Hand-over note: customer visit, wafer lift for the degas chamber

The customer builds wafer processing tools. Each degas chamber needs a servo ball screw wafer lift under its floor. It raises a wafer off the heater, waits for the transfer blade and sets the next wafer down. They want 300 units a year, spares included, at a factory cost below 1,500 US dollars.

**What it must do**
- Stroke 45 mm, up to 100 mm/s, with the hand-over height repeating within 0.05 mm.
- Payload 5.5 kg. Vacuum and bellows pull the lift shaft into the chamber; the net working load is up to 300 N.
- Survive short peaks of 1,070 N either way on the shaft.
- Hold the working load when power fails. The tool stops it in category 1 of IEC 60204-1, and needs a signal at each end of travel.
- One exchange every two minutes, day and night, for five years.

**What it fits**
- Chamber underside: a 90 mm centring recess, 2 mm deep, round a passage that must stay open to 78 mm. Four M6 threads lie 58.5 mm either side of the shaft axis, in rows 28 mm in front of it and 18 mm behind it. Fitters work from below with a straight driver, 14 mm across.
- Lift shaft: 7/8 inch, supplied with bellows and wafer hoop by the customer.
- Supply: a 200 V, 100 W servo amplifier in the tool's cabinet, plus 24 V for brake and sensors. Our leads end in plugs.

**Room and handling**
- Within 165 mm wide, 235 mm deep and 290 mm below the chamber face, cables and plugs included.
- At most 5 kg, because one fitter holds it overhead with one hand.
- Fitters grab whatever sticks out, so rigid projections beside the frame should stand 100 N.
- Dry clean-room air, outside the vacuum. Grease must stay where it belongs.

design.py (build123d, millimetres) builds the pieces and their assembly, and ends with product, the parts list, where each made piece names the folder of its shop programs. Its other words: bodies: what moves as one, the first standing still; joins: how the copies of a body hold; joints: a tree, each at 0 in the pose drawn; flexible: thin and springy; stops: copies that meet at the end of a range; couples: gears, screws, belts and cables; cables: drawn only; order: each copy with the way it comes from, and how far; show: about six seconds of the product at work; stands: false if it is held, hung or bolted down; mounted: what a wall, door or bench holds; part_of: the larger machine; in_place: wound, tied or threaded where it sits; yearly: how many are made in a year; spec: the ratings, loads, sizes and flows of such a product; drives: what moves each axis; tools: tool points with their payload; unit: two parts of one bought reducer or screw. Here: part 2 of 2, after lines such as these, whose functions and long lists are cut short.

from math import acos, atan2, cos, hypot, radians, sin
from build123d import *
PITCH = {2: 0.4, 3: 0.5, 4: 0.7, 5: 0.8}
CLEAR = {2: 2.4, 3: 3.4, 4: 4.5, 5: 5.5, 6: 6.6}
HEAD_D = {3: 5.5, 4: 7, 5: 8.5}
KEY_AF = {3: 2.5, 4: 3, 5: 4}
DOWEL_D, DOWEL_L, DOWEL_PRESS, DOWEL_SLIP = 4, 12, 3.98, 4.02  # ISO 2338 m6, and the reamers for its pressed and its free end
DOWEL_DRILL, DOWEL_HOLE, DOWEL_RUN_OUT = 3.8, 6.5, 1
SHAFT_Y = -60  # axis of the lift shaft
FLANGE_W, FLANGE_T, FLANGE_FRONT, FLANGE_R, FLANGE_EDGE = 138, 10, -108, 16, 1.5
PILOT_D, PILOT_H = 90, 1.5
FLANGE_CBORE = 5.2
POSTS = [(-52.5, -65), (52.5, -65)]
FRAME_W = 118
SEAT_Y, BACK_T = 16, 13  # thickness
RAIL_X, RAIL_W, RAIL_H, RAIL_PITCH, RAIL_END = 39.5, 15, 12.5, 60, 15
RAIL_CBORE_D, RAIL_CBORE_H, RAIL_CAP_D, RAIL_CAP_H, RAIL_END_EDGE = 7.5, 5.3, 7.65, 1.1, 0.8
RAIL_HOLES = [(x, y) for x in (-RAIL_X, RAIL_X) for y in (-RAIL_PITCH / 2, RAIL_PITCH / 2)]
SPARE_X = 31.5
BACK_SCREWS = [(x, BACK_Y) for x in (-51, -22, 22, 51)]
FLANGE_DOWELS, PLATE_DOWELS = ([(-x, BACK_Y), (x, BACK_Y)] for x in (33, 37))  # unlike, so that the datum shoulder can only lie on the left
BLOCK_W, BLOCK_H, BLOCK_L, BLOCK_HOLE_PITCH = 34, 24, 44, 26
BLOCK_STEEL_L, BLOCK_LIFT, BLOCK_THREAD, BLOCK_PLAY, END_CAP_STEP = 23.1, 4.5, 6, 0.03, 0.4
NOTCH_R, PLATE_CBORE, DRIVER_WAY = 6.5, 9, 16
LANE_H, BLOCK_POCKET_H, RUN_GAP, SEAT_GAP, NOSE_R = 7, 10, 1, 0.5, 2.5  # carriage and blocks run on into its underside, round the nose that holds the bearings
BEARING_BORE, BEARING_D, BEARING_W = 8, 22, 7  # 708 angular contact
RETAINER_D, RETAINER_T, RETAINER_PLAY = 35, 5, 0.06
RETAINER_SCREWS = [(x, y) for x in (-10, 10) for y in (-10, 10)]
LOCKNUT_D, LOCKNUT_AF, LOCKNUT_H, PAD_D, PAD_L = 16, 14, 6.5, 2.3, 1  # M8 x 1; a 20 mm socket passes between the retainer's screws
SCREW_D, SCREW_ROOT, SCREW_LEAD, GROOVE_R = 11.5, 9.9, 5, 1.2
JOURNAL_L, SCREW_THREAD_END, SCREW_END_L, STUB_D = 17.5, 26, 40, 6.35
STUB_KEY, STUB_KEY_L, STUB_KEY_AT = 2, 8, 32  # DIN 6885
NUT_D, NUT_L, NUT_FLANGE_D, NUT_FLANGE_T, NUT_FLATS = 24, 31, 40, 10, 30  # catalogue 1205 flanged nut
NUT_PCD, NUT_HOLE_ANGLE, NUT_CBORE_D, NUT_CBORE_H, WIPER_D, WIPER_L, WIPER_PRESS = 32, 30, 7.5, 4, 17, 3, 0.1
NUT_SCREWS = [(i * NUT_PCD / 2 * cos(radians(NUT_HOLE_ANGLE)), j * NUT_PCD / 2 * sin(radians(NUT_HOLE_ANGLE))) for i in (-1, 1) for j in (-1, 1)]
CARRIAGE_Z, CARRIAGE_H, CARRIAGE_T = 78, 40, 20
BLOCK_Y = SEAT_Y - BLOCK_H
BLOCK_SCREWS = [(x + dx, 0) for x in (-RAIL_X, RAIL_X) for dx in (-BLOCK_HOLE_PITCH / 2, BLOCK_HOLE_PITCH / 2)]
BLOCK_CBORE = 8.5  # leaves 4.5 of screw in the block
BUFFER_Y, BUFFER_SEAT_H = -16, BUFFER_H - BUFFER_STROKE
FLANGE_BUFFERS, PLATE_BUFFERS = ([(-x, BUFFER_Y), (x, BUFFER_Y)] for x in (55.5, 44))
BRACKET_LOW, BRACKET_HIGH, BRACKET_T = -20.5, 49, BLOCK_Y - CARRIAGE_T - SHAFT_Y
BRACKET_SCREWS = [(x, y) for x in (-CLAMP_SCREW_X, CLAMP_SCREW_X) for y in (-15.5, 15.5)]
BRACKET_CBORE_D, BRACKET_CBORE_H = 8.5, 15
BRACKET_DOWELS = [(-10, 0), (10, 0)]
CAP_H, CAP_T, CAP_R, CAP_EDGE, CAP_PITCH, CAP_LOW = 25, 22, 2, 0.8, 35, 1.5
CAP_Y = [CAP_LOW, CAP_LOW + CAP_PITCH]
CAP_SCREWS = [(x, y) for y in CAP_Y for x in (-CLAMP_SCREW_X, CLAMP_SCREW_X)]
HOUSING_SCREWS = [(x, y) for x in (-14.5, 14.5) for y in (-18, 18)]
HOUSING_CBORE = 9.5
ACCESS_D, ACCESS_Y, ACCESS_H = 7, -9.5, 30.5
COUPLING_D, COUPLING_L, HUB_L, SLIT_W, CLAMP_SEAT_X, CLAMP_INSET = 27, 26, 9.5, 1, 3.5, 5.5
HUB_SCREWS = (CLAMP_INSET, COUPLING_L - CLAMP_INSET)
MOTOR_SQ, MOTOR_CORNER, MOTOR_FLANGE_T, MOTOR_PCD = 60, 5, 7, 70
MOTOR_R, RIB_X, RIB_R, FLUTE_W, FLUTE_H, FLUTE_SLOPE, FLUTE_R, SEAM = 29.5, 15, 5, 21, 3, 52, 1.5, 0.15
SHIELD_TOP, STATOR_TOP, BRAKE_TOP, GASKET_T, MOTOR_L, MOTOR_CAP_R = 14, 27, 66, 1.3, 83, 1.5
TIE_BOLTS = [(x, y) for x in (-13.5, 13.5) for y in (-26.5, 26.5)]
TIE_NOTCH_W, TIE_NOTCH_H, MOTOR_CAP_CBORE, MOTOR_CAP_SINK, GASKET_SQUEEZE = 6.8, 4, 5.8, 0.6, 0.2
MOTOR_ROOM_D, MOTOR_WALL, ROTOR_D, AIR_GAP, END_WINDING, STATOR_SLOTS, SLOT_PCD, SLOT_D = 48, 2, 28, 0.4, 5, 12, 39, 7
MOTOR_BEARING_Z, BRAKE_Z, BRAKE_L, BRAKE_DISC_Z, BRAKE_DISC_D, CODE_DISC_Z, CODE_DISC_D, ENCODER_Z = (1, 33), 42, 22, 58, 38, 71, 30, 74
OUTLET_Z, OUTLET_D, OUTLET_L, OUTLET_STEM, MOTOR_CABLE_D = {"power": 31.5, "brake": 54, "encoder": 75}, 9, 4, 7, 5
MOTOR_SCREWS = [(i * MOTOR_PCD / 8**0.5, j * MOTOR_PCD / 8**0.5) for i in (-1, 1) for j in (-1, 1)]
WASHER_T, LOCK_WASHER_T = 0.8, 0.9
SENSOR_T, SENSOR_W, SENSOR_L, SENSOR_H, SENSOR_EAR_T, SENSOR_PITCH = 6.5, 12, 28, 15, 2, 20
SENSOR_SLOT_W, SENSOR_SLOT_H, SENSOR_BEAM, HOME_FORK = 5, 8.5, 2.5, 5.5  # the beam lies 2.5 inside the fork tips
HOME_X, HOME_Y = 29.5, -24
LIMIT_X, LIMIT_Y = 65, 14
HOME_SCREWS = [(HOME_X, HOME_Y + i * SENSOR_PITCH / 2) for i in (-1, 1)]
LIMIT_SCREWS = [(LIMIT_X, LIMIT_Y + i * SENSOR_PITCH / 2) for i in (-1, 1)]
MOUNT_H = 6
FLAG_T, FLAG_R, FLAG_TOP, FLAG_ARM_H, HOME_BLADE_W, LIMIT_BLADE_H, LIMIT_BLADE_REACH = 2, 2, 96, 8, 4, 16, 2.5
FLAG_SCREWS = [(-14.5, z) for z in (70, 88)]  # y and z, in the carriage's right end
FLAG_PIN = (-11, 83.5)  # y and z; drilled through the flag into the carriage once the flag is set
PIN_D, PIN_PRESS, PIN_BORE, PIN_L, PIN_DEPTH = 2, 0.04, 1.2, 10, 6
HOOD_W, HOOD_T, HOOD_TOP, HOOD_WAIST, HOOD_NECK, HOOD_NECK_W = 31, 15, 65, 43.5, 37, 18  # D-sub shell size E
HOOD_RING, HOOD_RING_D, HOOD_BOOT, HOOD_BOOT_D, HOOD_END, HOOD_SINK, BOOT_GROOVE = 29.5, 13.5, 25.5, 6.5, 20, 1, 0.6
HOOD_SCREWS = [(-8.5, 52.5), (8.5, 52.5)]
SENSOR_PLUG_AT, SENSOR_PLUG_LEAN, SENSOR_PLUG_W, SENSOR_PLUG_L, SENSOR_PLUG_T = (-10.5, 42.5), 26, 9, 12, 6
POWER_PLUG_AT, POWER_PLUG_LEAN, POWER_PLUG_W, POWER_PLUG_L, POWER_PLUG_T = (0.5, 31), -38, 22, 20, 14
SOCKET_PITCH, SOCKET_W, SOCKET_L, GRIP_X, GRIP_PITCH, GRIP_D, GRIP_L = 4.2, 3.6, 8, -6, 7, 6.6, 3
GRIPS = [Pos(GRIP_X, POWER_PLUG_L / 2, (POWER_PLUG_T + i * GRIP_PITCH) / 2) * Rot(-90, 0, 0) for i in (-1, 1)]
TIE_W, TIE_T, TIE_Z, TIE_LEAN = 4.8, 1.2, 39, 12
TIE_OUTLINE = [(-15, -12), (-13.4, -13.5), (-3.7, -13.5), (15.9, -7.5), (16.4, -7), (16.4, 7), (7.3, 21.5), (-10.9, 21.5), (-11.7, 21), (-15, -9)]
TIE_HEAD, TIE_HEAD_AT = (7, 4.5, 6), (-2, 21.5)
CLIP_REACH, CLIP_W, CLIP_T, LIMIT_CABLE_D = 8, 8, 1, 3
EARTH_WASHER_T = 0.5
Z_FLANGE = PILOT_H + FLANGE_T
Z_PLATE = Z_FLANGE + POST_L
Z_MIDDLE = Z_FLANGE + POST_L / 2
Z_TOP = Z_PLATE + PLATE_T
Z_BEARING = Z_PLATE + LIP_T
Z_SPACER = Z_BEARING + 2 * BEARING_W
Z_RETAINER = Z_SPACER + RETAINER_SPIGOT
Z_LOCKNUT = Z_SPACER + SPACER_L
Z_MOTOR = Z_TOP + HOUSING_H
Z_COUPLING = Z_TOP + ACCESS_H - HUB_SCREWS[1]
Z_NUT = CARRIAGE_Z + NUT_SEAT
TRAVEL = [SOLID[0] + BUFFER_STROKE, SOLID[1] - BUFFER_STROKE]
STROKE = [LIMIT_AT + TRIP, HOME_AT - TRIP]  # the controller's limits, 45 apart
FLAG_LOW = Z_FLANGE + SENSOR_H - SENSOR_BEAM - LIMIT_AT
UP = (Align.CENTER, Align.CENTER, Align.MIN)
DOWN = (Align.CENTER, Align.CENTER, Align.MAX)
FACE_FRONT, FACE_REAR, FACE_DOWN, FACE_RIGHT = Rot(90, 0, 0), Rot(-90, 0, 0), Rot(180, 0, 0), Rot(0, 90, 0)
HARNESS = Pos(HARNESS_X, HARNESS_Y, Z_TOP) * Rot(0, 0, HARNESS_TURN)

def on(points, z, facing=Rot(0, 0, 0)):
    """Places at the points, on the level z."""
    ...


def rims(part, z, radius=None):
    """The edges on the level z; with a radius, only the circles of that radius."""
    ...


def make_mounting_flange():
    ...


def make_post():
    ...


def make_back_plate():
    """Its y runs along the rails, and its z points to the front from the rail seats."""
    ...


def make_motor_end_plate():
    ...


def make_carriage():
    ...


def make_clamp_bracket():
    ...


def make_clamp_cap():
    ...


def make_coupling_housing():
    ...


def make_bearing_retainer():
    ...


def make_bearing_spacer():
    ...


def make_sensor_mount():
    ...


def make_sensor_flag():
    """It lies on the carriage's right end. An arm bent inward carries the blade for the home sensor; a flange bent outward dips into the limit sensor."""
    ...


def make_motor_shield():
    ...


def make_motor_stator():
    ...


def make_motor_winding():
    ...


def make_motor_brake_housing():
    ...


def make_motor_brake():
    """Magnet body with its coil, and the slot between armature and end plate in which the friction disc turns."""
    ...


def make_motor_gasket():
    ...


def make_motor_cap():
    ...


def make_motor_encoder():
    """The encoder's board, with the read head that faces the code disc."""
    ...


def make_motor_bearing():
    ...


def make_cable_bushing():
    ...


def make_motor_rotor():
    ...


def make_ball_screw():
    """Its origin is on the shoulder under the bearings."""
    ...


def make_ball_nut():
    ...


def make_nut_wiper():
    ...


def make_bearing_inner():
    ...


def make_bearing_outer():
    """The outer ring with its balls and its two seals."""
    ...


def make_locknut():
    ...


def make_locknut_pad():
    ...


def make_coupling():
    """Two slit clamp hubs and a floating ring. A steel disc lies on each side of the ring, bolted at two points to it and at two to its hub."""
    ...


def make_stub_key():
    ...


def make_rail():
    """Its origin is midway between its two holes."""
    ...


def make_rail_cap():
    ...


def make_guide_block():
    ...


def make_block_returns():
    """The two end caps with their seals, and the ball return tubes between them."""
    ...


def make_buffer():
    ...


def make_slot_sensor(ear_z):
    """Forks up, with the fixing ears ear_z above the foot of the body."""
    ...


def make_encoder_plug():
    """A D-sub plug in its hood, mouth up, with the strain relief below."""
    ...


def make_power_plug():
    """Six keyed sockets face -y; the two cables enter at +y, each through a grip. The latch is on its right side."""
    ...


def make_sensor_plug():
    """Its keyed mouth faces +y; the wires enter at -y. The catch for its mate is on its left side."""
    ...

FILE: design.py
def make_cable_tie():
    """Drawn tight round the three plugs, with its tail cut off."""
    with BuildPart() as tie:
        with BuildSketch():
            Polygon(*TIE_OUTLINE, align=None)
            offset(amount=TIE_T)
            Polygon(*TIE_OUTLINE, align=None, mode=Mode.SUBTRACT)
        extrude(amount=TIE_W / 2, both=True)
        with Locations(TIE_HEAD_AT):
            Box(*TIE_HEAD, align=(Align.CENTER, Align.MIN, Align.CENTER))
    return tie.part


def make_cable_clip():
    with BuildPart() as clip:
        with BuildSketch(Plane.XZ):
            with Locations((-CLIP_W / 2, 0)):
                Rectangle(CLIP_W / 2 + CLIP_REACH, 2 * CLIP_T, align=Align.MIN)
            with Locations((CLIP_REACH, LIMIT_CABLE_D / 2 + CLIP_T)):
                Circle(LIMIT_CABLE_D / 2 + CLIP_T)
                Circle(LIMIT_CABLE_D / 2, mode=Mode.SUBTRACT)
        extrude(amount=CLIP_W / 2, both=True)
        Hole(CLEAR[4] / 2)
    return clip.part


# Bought: fasteners


def shank(size, length):
    with BuildPart() as rod:
        Cylinder(size / 2, length, align=DOWN)
        chamfer(rims(rod, -length), 0.12 * size)
    return rod.part


def make_cap_screw(size, length):
    """ISO 4762."""
    with BuildPart() as screw:
        Cylinder(HEAD_D[size] / 2, size, align=UP)
        chamfer(rims(screw, size), 0.1 * size)
        add(shank(size, length))
        with BuildSketch(Plane.XY.offset(size)):
            RegularPolygon(KEY_AF[size] / 2, 6, major_radius=False)
        extrude(amount=-0.55 * size, mode=Mode.SUBTRACT)
    return screw.part


def make_button_screw(size, length):
    """ISO 7380."""
    radius, height = 0.95 * size, 0.55 * size
    with BuildPart() as screw:
        with BuildSketch(Plane.XZ):
            with BuildLine():
                Polyline((0.45 * size, height), (0, height), (0, 0), (radius, 0), (radius, 0.08 * size))
                RadiusArc((0.45 * size, height), (radius, 0.08 * size), size)
            make_face()
        revolve(axis=Axis.Z)
        add(shank(size, length))
        with BuildSketch(Plane.XY.offset(height)):
            RegularPolygon(0.32 * size, 6, major_radius=False)
        extrude(amount=-0.35 * size, mode=Mode.SUBTRACT)
    return screw.part


def make_pan_screw(size, length):
    """ISO 7045."""
    height = 0.8 * size
    with BuildPart() as screw:
        Cylinder(size, height, align=UP)
        fillet(rims(screw, height), 0.4 * size)
        add(shank(size, length))
        with Locations((0, 0, height)):
            for turn in (0, 90):
                Box(size, 0.25 * size, 0.45 * size, rotation=(0, 0, turn), align=DOWN, mode=Mode.SUBTRACT)
    return screw.part


def make_set_screw(size, length):
    """ISO 4026."""
    with BuildPart() as screw:
        add(shank(size, length))
        with BuildSketch():
            RegularPolygon(size / 4, 6, major_radius=False)
        extrude(amount=-0.4 * size, mode=Mode.SUBTRACT)
    return screw.part


def make_washer(bore, outside, thickness):
    with BuildPart() as washer:
        Cylinder(outside / 2, thickness, align=UP)
        Hole(bore / 2)
    return washer.part


def make_dowel():
    """ISO 2338."""
    with BuildPart() as dowel:
        Cylinder(DOWEL_D / 2, DOWEL_L, align=UP)
        chamfer(dowel.edges().filter_by(GeomType.CIRCLE), 0.4)
    return dowel.part


# Frames that the copies are placed in
BACK = Pos(0, SEAT_Y, Z_MIDDLE) * FACE_FRONT
CARRIAGE = Pos(0, BLOCK_Y, CARRIAGE_Z) * FACE_FRONT
BRACKET = CARRIAGE * Pos(0, 0, CARRIAGE_T)
BLOCKS = [Pos(x, SEAT_Y, CARRIAGE_Z) * FACE_FRONT for x in (-RAIL_X, RAIL_X)]
MOTOR = Pos(0, 0, Z_MOTOR)
NUT = Pos(0, 0, Z_NUT) * FACE_DOWN
HOOD_FRONT = HARNESS * Pos(0, -HOOD_T / 2) * FACE_FRONT
SENSOR_PLUG = HOOD_FRONT * Pos(*SENSOR_PLUG_AT) * Rot(0, 0, SENSOR_PLUG_LEAN)
POWER_PLUG = HOOD_FRONT * Pos(*POWER_PLUG_AT, -HOOD_T - POWER_PLUG_T) * Rot(0, 0, POWER_PLUG_LEAN)
CABLE_TIE = HARNESS * Pos(0, 0, TIE_Z) * Rot(0, -TIE_LEAN, 0)
CLIP = BACK * Pos(SPARE_X, RAIL_PITCH / 2, -BACK_T) * FACE_DOWN
EARTH = BACK * Pos(-SPARE_X, RAIL_PITCH / 2, -BACK_T) * FACE_DOWN
OUTLETS = {name: MOTOR * Pos(0, MOTOR_SQ / 2 if z > BRAKE_TOP else MOTOR_R, z) * FACE_REAR for name, z in OUTLET_Z.items()}

if __name__ == "__main__":
    dowel, post, rail, rail_cap, block, returns, clamp_cap = make_dowel(), make_post(), make_rail(), make_rail_cap(), make_guide_block(), make_block_returns(), make_clamp_cap()
    inner, outer, wiper, motor_bearing, outlet = make_bearing_inner(), make_bearing_outer(), make_nut_wiper(), make_motor_bearing(), make_cable_bushing()
    buffer = make_buffer()
    m3x10, m3x12, m3x14, tie_bolt = (make_cap_screw(3, length) for length in (10, 12, 14, 35))
    m4x10, m4x14, m4x16, m4x20, m4x25, m4x50 = (make_cap_screw(4, length) for length in (10, 14, 16, 20, 25, 50))
    m5x16, m5x20, m5x35 = (make_cap_screw(5, length) for length in (16, 20, 35))
    flag_screw, motor_cap_screw, hood_screw = make_button_screw(3, 8), make_button_screw(3, 25), make_pan_screw(2, 12)
    washer, lock_washer = make_washer(4.3, 9, WASHER_T), make_washer(4.1, 7.6, LOCK_WASHER_T)
    assembly = Compound(children=[
        Pos(0, 0, PILOT_H) * make_mounting_flange(),  # Mounting flange-1
        BACK * make_back_plate(),  # Back plate-1
        Pos(0, 0, Z_PLATE) * make_motor_end_plate(),  # Motor-end plate-1
        *[place * post for place in on(POSTS, Z_MIDDLE)],  # Post
        *[place * dowel for place in on(FLANGE_DOWELS, Z_FLANGE + DOWEL_HOLE - DOWEL_L) + on(PLATE_DOWELS, Z_PLATE - DOWEL_HOLE)],  # Frame dowel
        *[place * m5x16 for place in on(BACK_SCREWS + POSTS, PILOT_H + FLANGE_CBORE, FACE_DOWN)],  # Flange screw
        *[place * m5x20 for place in on(BACK_SCREWS + POSTS, Z_TOP - PLATE_CBORE)],  # Plate screw
        *[place * buffer for place in on(FLANGE_BUFFERS, Z_FLANGE - BUFFER_SEAT_H) + on(PLATE_BUFFERS, Z_PLATE + LANE_H + BUFFER_SEAT_H, FACE_DOWN)],  # Buffer
        *[BACK * Pos(x, 0) * rail for x in (-RAIL_X, RAIL_X)],  # Rail
        *[BACK * place * m4x16 for place in on(RAIL_HOLES, RAIL_H - RAIL_CBORE_H)],  # Rail screw
        *[BACK * place * rail_cap for place in on(RAIL_HOLES, RAIL_H)],  # Rail cap
        *[place * block for place in BLOCKS],  # Guide block
        *[place * returns for place in BLOCKS],  # Block returns
        CARRIAGE * make_carriage(),  # Carriage-1
        *[CARRIAGE * place * m4x16 for place in on(BLOCK_SCREWS, CARRIAGE_T - BLOCK_CBORE)],  # Block screw
        BRACKET * make_clamp_bracket(),  # Clamp bracket-1
        *[BRACKET * place * dowel for place in on(BRACKET_DOWELS, -DOWEL_HOLE)],  # Bracket dowel
        *[BRACKET * place * m4x25 for place in on(BRACKET_SCREWS, BRACKET_T - BRACKET_CBORE_H)],  # Bracket screw
        *[BRACKET * Pos(0, y, BRACKET_T) * clamp_cap for y in CAP_Y],  # Clamp cap
        *[BRACKET * place * m5x35 for place in on(CAP_SCREWS, BRACKET_T + CAP_T)],  # Clamp screw
        Pos(0, 0, Z_BEARING) * make_ball_screw(),  # Ball screw-1
        NUT * make_ball_nut(),  # Ball nut-1
        *[NUT * Pos(0, 0, NUT_FLANGE_T - drop) * wiper for drop in (WIPER_L, NUT_L)],  # Nut wiper
        *[NUT * place * m4x14 for place in on(NUT_SCREWS, NUT_FLANGE_T - NUT_CBORE_H)],  # Nut screw
        *[Pos(0, 0, Z_BEARING + k * BEARING_W) * inner for k in (0, 1)],  # Bearing inner ring
        *[Pos(0, 0, Z_BEARING + k * BEARING_W) * outer for k in (0, 1)],  # Bearing outer ring
        Pos(0, 0, Z_RETAINER) * make_bearing_retainer(),  # Bearing retainer-1
        *[place * m3x12 for place in on(RETAINER_SCREWS, Z_RETAINER + RETAINER_T)],  # Retainer screw
        Pos(0, 0, Z_SPACER) * make_bearing_spacer(),  # Bearing spacer-1
        Pos(0, 0, Z_LOCKNUT) * make_locknut(),  # Locknut-1
        Pos(BEARING_BORE / 2, 0, Z_LOCKNUT + LOCKNUT_H / 2) * FACE_RIGHT * make_locknut_pad(),  # Locknut pad-1
        Pos(BEARING_BORE / 2 + PAD_L + 3, 0, Z_LOCKNUT + LOCKNUT_H / 2) * FACE_RIGHT * make_set_screw(3, 3),  # Locknut set screw-1
        Pos(0, STUB_D / 2 - 0.6 * STUB_KEY, Z_BEARING + STUB_KEY_AT) * FACE_REAR * make_stub_key(),  # Stub key-1
        Pos(0, 0, Z_COUPLING) * make_coupling(),  # Coupling-1
        *[Pos(CLAMP_SEAT_X, ACCESS_Y, Z_COUPLING + z) * FACE_RIGHT * m3x10 for z in HUB_SCREWS],  # Coupling screw
        Pos(0, 0, Z_TOP) * make_coupling_housing(),  # Coupling housing-1
        *[place * m4x50 for place in on(HOUSING_SCREWS, Z_MOTOR - HOUSING_CBORE)],  # Housing screw
        MOTOR * make_motor_shield(),  # Motor shield-1
        MOTOR * Pos(0, 0, SHIELD_TOP) * make_motor_stator(),  # Motor stator-1
        MOTOR * Pos(0, 0, SHIELD_TOP) * make_motor_winding(),  # Motor winding-1
        MOTOR * Pos(0, 0, STATOR_TOP) * make_motor_brake_housing(),  # Motor brake housing-1
        MOTOR * Pos(0, 0, BRAKE_Z) * make_motor_brake(),  # Motor brake-1
        MOTOR * Pos(0, 0, BRAKE_TOP) * make_motor_gasket(),  # Motor gasket-1
        MOTOR * Pos(0, 0, BRAKE_TOP + GASKET_T) * make_motor_cap(),  # Motor cap-1
        MOTOR * Pos(0, 0, ENCODER_Z) * make_motor_encoder(),  # Motor encoder-1
        MOTOR * make_motor_rotor(),  # Motor rotor-1
        *[MOTOR * Pos(0, 0, z) * motor_bearing for z in MOTOR_BEARING_Z],  # Motor bearing
        *[MOTOR * place * tie_bolt for place in on(TIE_BOLTS, TIE_NOTCH_H, FACE_DOWN)],  # Motor tie bolt
        *[MOTOR * place * motor_cap_screw for place in on(TIE_BOLTS, MOTOR_L - MOTOR_CAP_SINK)],  # Motor cap screw
        *[place * outlet for place in OUTLETS.values()],  # Cable bushing
        *[MOTOR * place * washer for place in on(MOTOR_SCREWS, MOTOR_FLANGE_T)],  # Motor washer
        *[MOTOR * place * lock_washer for place in on(MOTOR_SCREWS, MOTOR_FLANGE_T + WASHER_T)],  # Motor lock washer
        *[MOTOR * place * m4x20 for place in on(MOTOR_SCREWS, MOTOR_FLANGE_T + WASHER_T + LOCK_WASHER_T)],  # Motor screw
        make_sensor_flag(),  # Sensor flag-1
        *[Pos(FRAME_W / 2 + FLAG_T, y, z) * FACE_RIGHT * flag_screw for y, z in FLAG_SCREWS],  # Flag screw
        Pos(FRAME_W / 2 - PIN_DEPTH, *FLAG_PIN) * FACE_RIGHT * make_washer(PIN_BORE, PIN_D + PIN_PRESS, PIN_L),  # Flag pin-1
        Pos(HOME_X, HOME_Y, Z_TOP) * make_sensor_mount(),  # Sensor mount-1
        Pos(HOME_X, HOME_Y, Z_TOP + MOUNT_H - HOME_FORK + SENSOR_H) * FACE_DOWN * make_slot_sensor(SENSOR_H - HOME_FORK - SENSOR_EAR_T),  # Home sensor-1
        *[place * m3x14 for place in on(HOME_SCREWS, Z_TOP + MOUNT_H + SENSOR_EAR_T)],  # Home sensor screw
        Pos(LIMIT_X, LIMIT_Y, Z_FLANGE) * make_slot_sensor(0),  # Limit sensor-1
        *[place * m3x10 for place in on(LIMIT_SCREWS, Z_FLANGE + SENSOR_EAR_T)],  # Limit sensor screw
        HARNESS * make_encoder_plug(),  # Encoder plug-1
        *[HOOD_FRONT * place * hood_screw for place in on(HOOD_SCREWS, -HOOD_SINK)],  # Hood screw
        POWER_PLUG * make_power_plug(),  # Power plug-1
        SENSOR_PLUG * make_sensor_plug(),  # Sensor plug-1
        CABLE_TIE * make_cable_tie(),  # Cable tie-1
        CLIP * make_cable_clip(),  # Cable clip-1
        CLIP * Pos(0, 0, 2 * CLIP_T) * m4x10,  # Clip screw-1
        EARTH * make_washer(4.3, 8, EARTH_WASHER_T),  # Earth washer-1
        EARTH * Pos(0, 0, EARTH_WASHER_T) * m4x10,  # Earth screw-1
    ])


def copies(name, count):
    return [f"{name}-{k}" for k in range(1, count + 1)]


def thread(size, pitch, start, end, male=False):
    return {"male": male, "d": size, "pitch": pitch, "from": list(start), "to": list(end)}


def step(put, way, travel):
    return {"put": put if isinstance(put, list) else [put], "from": list(way), "travel": travel}


def axis_of(place):
    return [round(v, 4) for v in place.z_axis.direction]


def end_at(place):
    """A cable's point at a place, heading along its z."""
    return [*place.position, axis_of(place)]


def lead_out(name):
    """From the winding, brake or encoder board out through its bushing."""
    return [(0, MOTOR_ROOM_D / 2, Z_MOTOR + OUTLET_Z[name], [0, 1, 0]), end_at(OUTLETS[name] * Pos(0, 0, OUTLET_L))]


def cable(d, finish, *points):
    return {"d": d, "finish": finish, "through": [["frame", list(p[:3]), *p[3:]] for p in points]}


ALUMINIUM = {"material": "aluminium 6061-T6", "finish": "anodised aluminium"}
SERVO = "AC servo motor 100 W 200 V, 60 mm flange, with 24 V 0.49 N m holding brake and 2500-line encoder"
BALL_SCREW = "ball screw 12 x 5 C5 with preloaded flanged nut, 6.5 kN dynamic, and machined ends"
BEARING = "angular contact ball bearing 708 8x22x7, sealed, matched back to back"
GUIDE_BLOCK = "linear guide block size 15, short, two-hole, with double end seals"
LOCKNUT = "hexagon precision locknut M8x1 with brass pad"
IVORY, BLACK = "#cfcab8 paint", "black plastic"
ABOVE, BELOW, FRONT, REAR, RIGHT = (0, 0, 1), (0, 0, -1), (0, -1, 0), (0, 1, 0), (1, 0, 0)
MOTOR_PARTS = ["Motor shield-1", "Motor stator-1", "Motor winding-1", "Motor brake housing-1", "Motor brake-1", "Motor gasket-1", "Motor cap-1", "Motor encoder-1", "Motor rotor-1",
               *copies("Motor bearing", 2)]
PLUGS = ["Encoder plug-1", "Power plug-1", "Sensor plug-1"]
SENSOR_WIRES = [SENSOR_PLUG * Pos(x, -SENSOR_PLUG_L / 2, z) * FACE_REAR for x, z in ((3.3, 5), (-2, 4.7), (-2, 1.5), (1.5, 2.2))]
HOME_WIRES = [(HOME_X + x, HOME_Y + SENSOR_W / 2, Z_TOP + MOUNT_H - HOME_FORK + SENSOR_H - 2, [0, 1, 0]) for x in (2, 0, -2)]

product = {
    "name": "Servo ball screw wafer lift",
    "yearly": 300,
    "part_of": "degas chamber",
    "stands": False,  # in service it hangs under the chamber, flange up, behind the tool's covers; drawn flange down
    "mounted": ["Mounting flange-1"],
    "pieces": {
        "Mounting flange": {"folder": "mounting_flange", **ALUMINIUM},
        "Back plate": {"folder": "back_plate", **ALUMINIUM},
        "Motor-end plate": {"folder": "motor_end_plate", **ALUMINIUM},
        "Carriage": {"folder": "carriage", **ALUMINIUM},
        "Clamp bracket": {"folder": "clamp_bracket", **ALUMINIUM},
        "Clamp cap": {"folder": "clamp_cap", **ALUMINIUM},
        "Coupling housing": {"folder": "coupling_housing", **ALUMINIUM},
        "Post": {"folder": "post", "material": "stainless steel 303", "finish": "stainless steel"},
        "Bearing retainer": {"folder": "bearing_retainer", "material": "steel C45", "finish": "blackened steel"},
        "Bearing spacer": {"folder": "bearing_spacer", "material": "stainless steel 303", "finish": "stainless steel"},
        "Sensor mount": {"folder": "sensor_mount", "material": "acetal (POM)", "finish": BLACK},
        "Sensor flag": {"folder": "sensor_flag", "material": "stainless steel 304", "finish": "blackened steel"},
        "Motor shield": {"bought": SERVO, "finish": IVORY, "material": "aluminium", "grams": 110},
        "Motor stator": {"bought": SERVO, "finish": IVORY, "material": "steel", "grams": 165},
        "Motor winding": {"bought": SERVO, "finish": "copper", "material": "copper", "grams": 70},
        "Motor brake housing": {"bought": SERVO, "finish": IVORY, "material": "aluminium", "grams": 150,
                                "threads": [thread(3, PITCH[3], (x, y, 0), (x, y, BRAKE_TOP - STATOR_TOP)) for x, y in TIE_BOLTS]},
        "Motor brake": {"bought": SERVO, "finish": "zinc steel", "material": "steel", "grams": 210},
        "Motor gasket": {"bought": SERVO, "finish": "#8d8584 rubber", "material": "rubber NBR", "grams": 2},
        "Motor cap": {"bought": SERVO, "finish": IVORY, "material": "aluminium", "grams": 35},
        "Motor encoder": {"bought": SERVO, "finish": "green plastic", "material": "FR4", "grams": 10},
        "Motor rotor": {"bought": SERVO, "finish": "steel", "material": "steel", "grams": 110},
        "Motor bearing": {"bought": SERVO, "finish": "steel", "material": "steel", "grams": 12},
        "Motor tie bolt": {"bought": "ISO4762 M3x35", "finish": "blackened steel"},
        "Motor cap screw": {"bought": "ISO7380 M3x25", "finish": "blackened steel"},
        "Cable bushing": {"bought": "rubber cable bushing, 5 mm cable in a 7 mm hole", "finish": "black rubber", "material": "rubber NBR", "grams": 0.3},
        "Ball screw": {"bought": BALL_SCREW, "finish": "polished steel", "material": "hardened shaft steel", "grams": 82,
                       "threads": [thread(BEARING_BORE, 1, (0, 0, SCREW_THREAD_END), (0, 0, JOURNAL_L), male=True)]},
        "Ball nut": {"bought": BALL_SCREW, "finish": "steel", "material": "case-hardening steel 16MnCr5", "grams": 125},
        "Nut wiper": {"bought": BALL_SCREW, "finish": "white plastic", "material": "acetal (POM)", "grams": 0.5},
        "Bearing inner ring": {"bought": BEARING, "finish": "steel", "material": "bearing steel 100Cr6", "grams": 3},
        "Bearing outer ring": {"bought": BEARING, "finish": "steel", "material": "bearing steel 100Cr6", "grams": 9},
        "Locknut": {"bought": LOCKNUT, "finish": "blackened steel", "material": "steel C45", "grams": 6,
                    "threads": [thread(BEARING_BORE, 1, (0, 0, 0), (0, 0, LOCKNUT_H)), thread(3, PITCH[3], (LOCKNUT_D / 2, 0, LOCKNUT_H / 2), (BEARING_BORE / 2 + PAD_L, 0, LOCKNUT_H / 2))]},
        "Locknut pad": {"bought": LOCKNUT, "finish": "brass", "material": "brass C360", "grams": 0.035},
        "Coupling": {"bought": "double-disc coupling 27 x 26, clamp hubs 6.35 and 8 with keyways, 2 N m, 0.15 mm offset", "finish": "aluminium", "material": "aluminium 7075-T6", "grams": 35,
                     "threads": [thread(3, PITCH[3], (-SLIT_W / 2, ACCESS_Y, z), (-8, ACCESS_Y, z)) for z in HUB_SCREWS]},
        "Stub key": {"bought": "parallel key DIN 6885 A 2x2x8", "finish": "steel", "material": "steel C45", "grams": 0.2},
        "Rail": {"bought": "linear guide rail size 15 x 100, precision grade", "finish": "#6f6a66 steel", "material": "hardened shaft steel", "grams": 120},
        "Rail cap": {"bought": "rail hole cap C4", "finish": BLACK, "material": "acetal (POM)", "grams": 0.1},
        "Guide block": {"bought": GUIDE_BLOCK, "finish": "steel", "material": "bearing steel 100Cr6", "grams": 90,
                        "threads": [thread(4, PITCH[4], (i * BLOCK_HOLE_PITCH / 2, 0, BLOCK_H), (i * BLOCK_HOLE_PITCH / 2, 0, BLOCK_H - BLOCK_THREAD)) for i in (-1, 1)]},
        "Block returns": {"bought": GUIDE_BLOCK, "finish": BLACK, "material": "acetal (POM)", "grams": 16},
        "Buffer": {"bought": "push-in urethane buffer 10 x 8, 95 Shore A, for a 5 mm hole", "finish": "black rubber", "material": "TPU", "grams": 0.8},
        "Home sensor": {"bought": "slot photosensor 24 V 15 mA, 5 mm slot, mid flange", "finish": BLACK, "material": "PBT-GF30", "grams": 3},
        "Limit sensor": {"bought": "slot photosensor 24 V 15 mA, 5 mm slot, foot flange", "finish": BLACK, "material": "PBT-GF30", "grams": 3},
        "Encoder plug": {"bought": "D-sub plug HD15 with hood, 5 V 3 A", "finish": BLACK, "material": "ABS V0", "grams": 25,
                         "threads": [thread(2, PITCH[2], (x, 0, z), (x, HOOD_T / 2, z)) for x, z in HOOD_SCREWS]},
        "Power plug": {"bought": "keyed power connector with latch and cable grips, 6 poles, 250 V 9 A", "finish": BLACK, "material": "PA6 V0", "grams": 12},
        "Sensor plug": {"bought": "keyed signal connector, 6 poles, 24 V 2 A", "finish": BLACK, "material": "PA6 V0", "grams": 2},
        "Cable tie": {"bought": "nylon cable tie 4.8 x 200", "finish": BLACK, "material": "PA6", "grams": 1, "flexible": True},
        "Cable clip": {"bought": "nylon P-clip for 3 mm cable", "finish": BLACK, "material": "PA6", "grams": 0.4},
        "Frame dowel": {"bought": "ISO2338 4x12"},
        "Bracket dowel": {"bought": "ISO2338 4x12"},
        "Flange screw": {"bought": "ISO4762 M5x16", "finish": "stainless steel"},
        "Plate screw": {"bought": "ISO4762 M5x20", "finish": "stainless steel"},
        "Rail screw": {"bought": "ISO4762 M4x16", "finish": "blackened steel"},
        "Block screw": {"bought": "ISO4762 M4x16", "finish": "#57504a steel"},
        "Bracket screw": {"bought": "ISO4762 M4x25", "finish": "#57504a steel"},
        "Clamp screw": {"bought": "ISO4762 M5x35", "finish": "stainless steel"},
        "Nut screw": {"bought": "ISO4762 M4x14", "finish": "blackened steel"},
        "Retainer screw": {"bought": "ISO4762 M3x12", "finish": "blackened steel"},
        "Locknut set screw": {"bought": "ISO4026 M3x3", "finish": "blackened steel"},
        "Coupling screw": {"bought": "ISO4762 M3x10", "finish": "blackened steel"},
        "Housing screw": {"bought": "ISO4762 M4x50", "finish": "stainless steel"},
        "Motor washer": {"bought": "ISO7089 M4", "finish": "stainless steel"},
        "Motor lock washer": {"bought": "lock washer DIN 127 for M4", "finish": "stainless steel", "material": "stainless steel 304", "grams": 0.2},
        "Motor screw": {"bought": "ISO4762 M4x20", "finish": "stainless steel"},
        "Flag screw": {"bought": "ISO7380 M3x8", "finish": "stainless steel"},
        "Flag pin": {"bought": "slotted spring pin 2 x 10", "finish": "stainless steel", "material": "stainless steel 304", "grams": 0.16},
        "Home sensor screw": {"bought": "ISO4762 M3x14", "finish": "stainless steel"},
        "Limit sensor screw": {"bought": "ISO4762 M3x10", "finish": "stainless steel"},
        "Clip screw": {"bought": "ISO4762 M4x10", "finish": "stainless steel"},
        "Earth washer": {"bought": "serrated washer DIN 6798 A for M4", "finish": "stainless steel", "material": "stainless steel 304", "grams": 0.15},
        "Earth screw": {"bought": "ISO4762 M4x10", "finish": "stainless steel"},
        "Hood screw": {"bought": "ISO7045 M2x12", "finish": "stainless steel"},
    },
    "bodies": {
        "frame": ["Mounting flange-1"],
        "carriage": ["Carriage-1", *copies("Guide block", 2), *copies("Block returns", 2), *copies("Block screw", 4), "Clamp bracket-1", *copies("Bracket dowel", 2), *copies("Bracket screw", 4),
                     *copies("Clamp cap", 2), *copies("Clamp screw", 4), "Ball nut-1", *copies("Nut wiper", 2), *copies("Nut screw", 4), "Sensor flag-1", *copies("Flag screw", 2), "Flag pin-1"],
        "spindle": ["Ball screw-1", *copies("Bearing inner ring", 2), "Bearing spacer-1", "Locknut-1", "Locknut pad-1", "Locknut set screw-1", "Stub key-1", "Coupling-1",
                    *copies("Coupling screw", 2), "Motor rotor-1"],
    },
    "joins": [
        *[[name, "Back plate-1", "press"] for name in copies("Frame dowel", 4)],
        *[[name, "Carriage-1", "press"] for name in copies("Bracket dowel", 2)],
        *[["Flag pin-1", name, "press"] for name in ("Carriage-1", "Sensor flag-1")],
        *[[name, f"Rail-{k // 2 + 1}", "press"] for k, name in enumerate(copies("Rail cap", 4))],
        *[[name, "Ball nut-1", "press"] for name in copies("Nut wiper", 2)],  # the nut's maker locks them in grooves
        *[[name, wall, "press"] for name, wall in zip(copies("Cable bushing", 3), ["Motor brake housing-1", "Motor brake housing-1", "Motor cap-1"])],
        *[[name, wall, "press"] for name, wall in zip(copies("Buffer", 4), 2 * ["Mounting flange-1"] + 2 * ["Motor-end plate-1"])],
        *[["Cable tie-1", name, "tie"] for name in PLUGS],
        ["Coupling-1", "Ball screw-1", "clamp"],
        ["Coupling-1", "Motor rotor-1", "clamp"],
    ],

    "joints": [  # the lift's range runs from buffer to buffer; the controller uses STROKE
        {"name": "lift", "type": "slide", "on": "frame", "moves": "carriage", "at": [0, SEAT_Y - RAIL_H, CARRIAGE_Z], "axis": [0, 0, 1], "range": TRAVEL},
        {"name": "screw", "type": "hinge", "on": "frame", "moves": "spindle", "at": [0, 0, Z_BEARING + BEARING_W], "axis": [0, 0, 1]},
    ],
    "stops": [
        {"joint": "lift", "at": TRAVEL[0], "between": ["Carriage-1", "Buffer-1"]},
        {"joint": "lift", "at": TRAVEL[1], "between": ["Carriage-1", "Buffer-3"]},
    ],
    "couples": [{"follows": "screw", "drive": "lift", "ratio": -360 / SCREW_LEAD, "between": ["Ball screw-1", "Ball nut-1"], "unit": True}],
    # 0.32 N m rated and 0.95 N m peak at 3000 rpm, through a 5 mm lead at 90 %. The controller runs it at 100 mm/s at most, one exchange in two minutes.
    # The working load is 300 N at most: the vacuum on a bellows that passes the 78 mm bore (26 cm2, 263 N), 83 N of its spring, less the payload's 54 N.
    # It asks 0.27 N m of the motor and 0.22 N m of the brake, and 9 N m of each block, which bears 40 and lasts 9 million exchanges.
    "drives": [{"joint": "lift", "by": ["Motor stator-1", "Motor rotor-1"], "rated": 360, "peak": 1070, "speed": 250, "brake": True}],
    "tools": [{"on": "Clamp bracket-1", "at": [0, SHAFT_Y, CARRIAGE_Z + CAP_LOW + CAP_PITCH / 2], "payload_kg": 5.5}],
    # All rails come from the host tool, whose fuses, amplifier and stop circuit are in a cabinet of their own.
    # Its stop button and both sensors stop the axis in category 1 of IEC 60204-1: the servo brakes it (1.5 mm from 250 mm/s) and holds it, the brake closes, and 100 ms later the torque is cut.
    # If the mains fail or the amplifier trips, its dynamic brake shorts the winding until the holding brake has closed.
    # Each sensor stays dark up to the metal stop. The home sensor is also the limit at the motor end: homing creeps onto it and backs off to the encoder's index.
    #   200 V three-phase from the amplifier, 1 A rated, 3 A peak: motor, by the power cable (U, V, W, earth, 0.5 mm2) from poles 1 to 4 of the power plug
    #   24 V, 0.3 A from the amplifier's brake output: brake, by the brake cable (2 x 0.3 mm2) from poles 5 and 6 of the power plug
    #   5 V, 0.2 A from the amplifier: encoder, by the shielded cable (supply and pairs A, B, Z) from the encoder plug
    #   24 V, 30 mA from the tool's inputs: home sensor, by red, black and yellow wires, and limit sensor, by a three-core cable, from the sensor plug
    #   Earth: the motor's case by pole 4 of the power plug, and the frame by the tool's strap under the earth screw
    "cables": [
        cable(MOTOR_CABLE_D, "black rubber", *lead_out("encoder"), (7, 48, 243), (21, 54, 235), (34, 62, 228), (39, 78, 226), (30, 92, 220), (14, 93, 212), (0, 86, 207), (-14, 79, 205),
              (-30, 73, 202), (-43, 70, 193), (-52, 61, 179), (-46, 49, 167), (-33, 39, 167), (-17, 37, 166), (-4, 41, 157), (4, 47, 144), (15, 51, 131), (31, 48, 122), (47, 41, 126),
              end_at(HARNESS * Pos(0, 0, HOOD_END))),
        cable(MOTOR_CABLE_D, "black rubber", *lead_out("power"), (-8, 48, 202), (-24, 54, 197), (-37, 64, 191), (-38, 81, 188), (-24, 92, 188), (-4, 91, 191), (18, 84, 194),
              (40, 76, 191), (58, 69, 188), (67, 59, 178), end_at(POWER_PLUG * GRIPS[0] * Pos(0, 0, GRIP_L) * FACE_DOWN)),
        cable(MOTOR_CABLE_D, "black rubber", *lead_out("brake"), (4, 47, 221), (15, 54, 212), (29, 59, 204), (44, 60, 194), (58, 56, 191), (66, 49, 180),
              end_at(POWER_PLUG * GRIPS[1] * Pos(0, 0, GRIP_L) * FACE_DOWN)),
        cable(1.6, "red plastic", HOME_WIRES[0], (32.5, -8, 132.5), (37, 3, 131), (46, 12, 131), (51, 19, 137), (49, 23, 146), end_at(SENSOR_WIRES[0])),
        cable(1.6, "yellow plastic", HOME_WIRES[1], (30, -3, 133), (33, 11, 130), (38, 23, 131), (41, 30, 140), (42, 31, 150), end_at(SENSOR_WIRES[1])),
        cable(1.6, "black plastic", HOME_WIRES[2], (28.5, -3, 130), (33, 7, 127), (41, 16, 127), (47, 23, 134), (46, 27, 145), end_at(SENSOR_WIRES[2])),
        cable(LIMIT_CABLE_D, "black rubber", (LIMIT_X, LIMIT_Y + SENSOR_W / 2, Z_FLANGE + 8, [0, 1, 0]), (61, 35, 26), (54, 40, 41), (46, 38, 56), (41, 33, 70),
              *[end_at(CLIP * Pos(CLIP_REACH, 0, LIMIT_CABLE_D / 2 + CLIP_T) * FACE_FRONT * Pos(0, 0, i * CLIP_W / 2)) for i in (-1, 1)], (41, 32, 103), (46, 32, 117), (50, 30, 130),
              (49, 28, 143), end_at(SENSOR_WIRES[3])),
    ],
    # Screws go in with medium threadlocker, but for the clamp, earth and M2 screws and those that come with motor and coupling
    "order": [
        step("Back plate-1", ABOVE, 0),
        step(["Frame dowel-1", "Frame dowel-2"], BELOW, 10),
        step(["Frame dowel-3", "Frame dowel-4"], ABOVE, 10),
        step(copies("Rail", 2), FRONT, 15),
        step(copies("Rail screw", 4), FRONT, 25),
        step(copies("Rail cap", 4), FRONT, 5),
        step(["Guide block-1", "Block returns-1"], ABOVE, 55),
        step(["Guide block-2", "Block returns-2"], ABOVE, 55),
        step("Carriage-1", FRONT, 30),
        step(copies("Block screw", 4), FRONT, 30),
        step(copies("Bracket dowel", 2), FRONT, 10),
        step("Sensor flag-1", ABOVE, 15),
        step(copies("Flag screw", 2), RIGHT, 10),  # slackened again to set the switching points
        {"group": "plate", "steps": [step("Motor-end plate-1", ABOVE, 0), step(["Buffer-3", "Buffer-4"], BELOW, 20)]},
        step("@plate", ABOVE, 25),
        step(copies("Plate screw", 4), ABOVE, 35),
        step(["Bearing inner ring-1", "Bearing outer ring-1"], ABOVE, 25),
        step(["Bearing inner ring-2", "Bearing outer ring-2"], ABOVE, 20),
        step("Bearing retainer-1", ABOVE, 10),
        step(copies("Retainer screw", 4), ABOVE, 15),
        step(["Ball screw-1", "Ball nut-1", *copies("Nut wiper", 2)], BELOW, 140),
        step("Bearing spacer-1", ABOVE, 30),
        step(["Locknut-1", "Locknut pad-1"], ABOVE, 25),  # 2.5 N m with a deep socket, against a key in the screw's tip
        step("Locknut set screw-1", RIGHT, 8),
        step(copies("Nut screw", 4), BELOW, 20),  # the bearings have centred the nut, and the flange end is still open
        step(copies("Post", 2), BELOW, 10),
        step(["Plate screw-5", "Plate screw-6"], ABOVE, 35),
        {"group": "flange", "steps": [step("Mounting flange-1", ABOVE, 0), step(["Buffer-1", "Buffer-2"], ABOVE, 15), step("Limit sensor-1", ABOVE, 15), step(copies("Limit sensor screw", 2), ABOVE, 15)]},
        step("@flange", BELOW, 25),
        step(copies("Flange screw", 6), BELOW, 25),
        step("Stub key-1", REAR, 8),
        step("Coupling-1", ABOVE, 20),
        step("Coupling screw-1", RIGHT, 20),
        step("Sensor mount-1", ABOVE, 15),
        step("Home sensor-1", ABOVE, 15),
        step(copies("Home sensor screw", 2), ABOVE, 20),
        step("Coupling housing-1", ABOVE, 45),
        step(copies("Housing screw", 4), ABOVE, 65),
        {"group": "motor", "steps": [step(MOTOR_PARTS, ABOVE, 0), step(copies("Motor tie bolt", 4), BELOW, 40), step(copies("Motor cap screw", 4), ABOVE, 30),
                                     step(copies("Cable bushing", 3), REAR, 10)]},  # as its maker delivers it
        step("@motor", ABOVE, 35),
        step(copies("Motor washer", 4), ABOVE, 80),
        step(copies("Motor lock washer", 4), ABOVE, 80),
        step(copies("Motor screw", 4), ABOVE, 100),
        step("Coupling screw-2", RIGHT, 40),  # sits loose in its hub from the start, and is only tightened here, through the access hole
        step("Clamp bracket-1", FRONT, 60),
        step(copies("Bracket screw", 4), FRONT, 45),
        step(copies("Clamp cap", 2), FRONT, 25),
        step(copies("Clamp screw", 4), FRONT, 40),  # finger-tight until the chamber's lift shaft is in
        {"group": "plugs", "steps": [
            step("Encoder plug-1", ABOVE, 0),
            step(copies("Hood screw", 2), axis_of(HOOD_FRONT), 15),
            step("Sensor plug-1", axis_of(HOOD_FRONT), 10),
            step("Power plug-1", axis_of(HOOD_FRONT * FACE_DOWN), 15),
            {"put": ["Cable tie-1"], "in_place": "tied"},
        ]},
        step("@plugs", REAR, 50),
        step("Cable clip-1", REAR, 10),
        step("Clip screw-1", REAR, 15),
        step("Earth washer-1", REAR, 5),
        step("Earth screw-1", REAR, 15),
        step("Flag pin-1", RIGHT, 12),  # after the flag is set and the switching points are tested
    ],
    "show": [
        {"move": {"lift": -15}, "seconds": 0.6},
        {"move": {"lift": -22}, "seconds": 0.8, "steady": True},
        {"move": {"lift": STROKE[0]}, "seconds": 0.8},
        {"move": {"lift": STROKE[0]}, "seconds": 0.8},
        {"move": {"lift": -22}, "seconds": 0.8},
        {"move": {"lift": -15}, "seconds": 0.8, "steady": True},
        {"move": {"lift": STROKE[1]}, "seconds": 0.8},
        {"move": {"lift": 0}, "seconds": 0.6},
    ],
    "spec": {
        "grams": 4200,
        "size": [FLANGE_W, None, 257],
        "mates": [["Coupling housing-1", "PCD 70"]],
        "volts": 200,
        "watts": 100,
        "loads": [
            *[{"on": "Clamp bracket-1", "newtons": 1070, "way": list(way), "at": [0, SHAFT_Y, CARRIAGE_Z + CAP_LOW + CAP_PITCH / 2]} for way in (BELOW, ABOVE)],  # peak thrust, on the shaft's axis
            {"on": "Sensor flag-1", "newtons": 100, "way": [0, 0, 1], "at": [LIMIT_X, LIMIT_Y, FLAG_LOW]},  # a hand that lifts the unit by it
        ],
    },
}
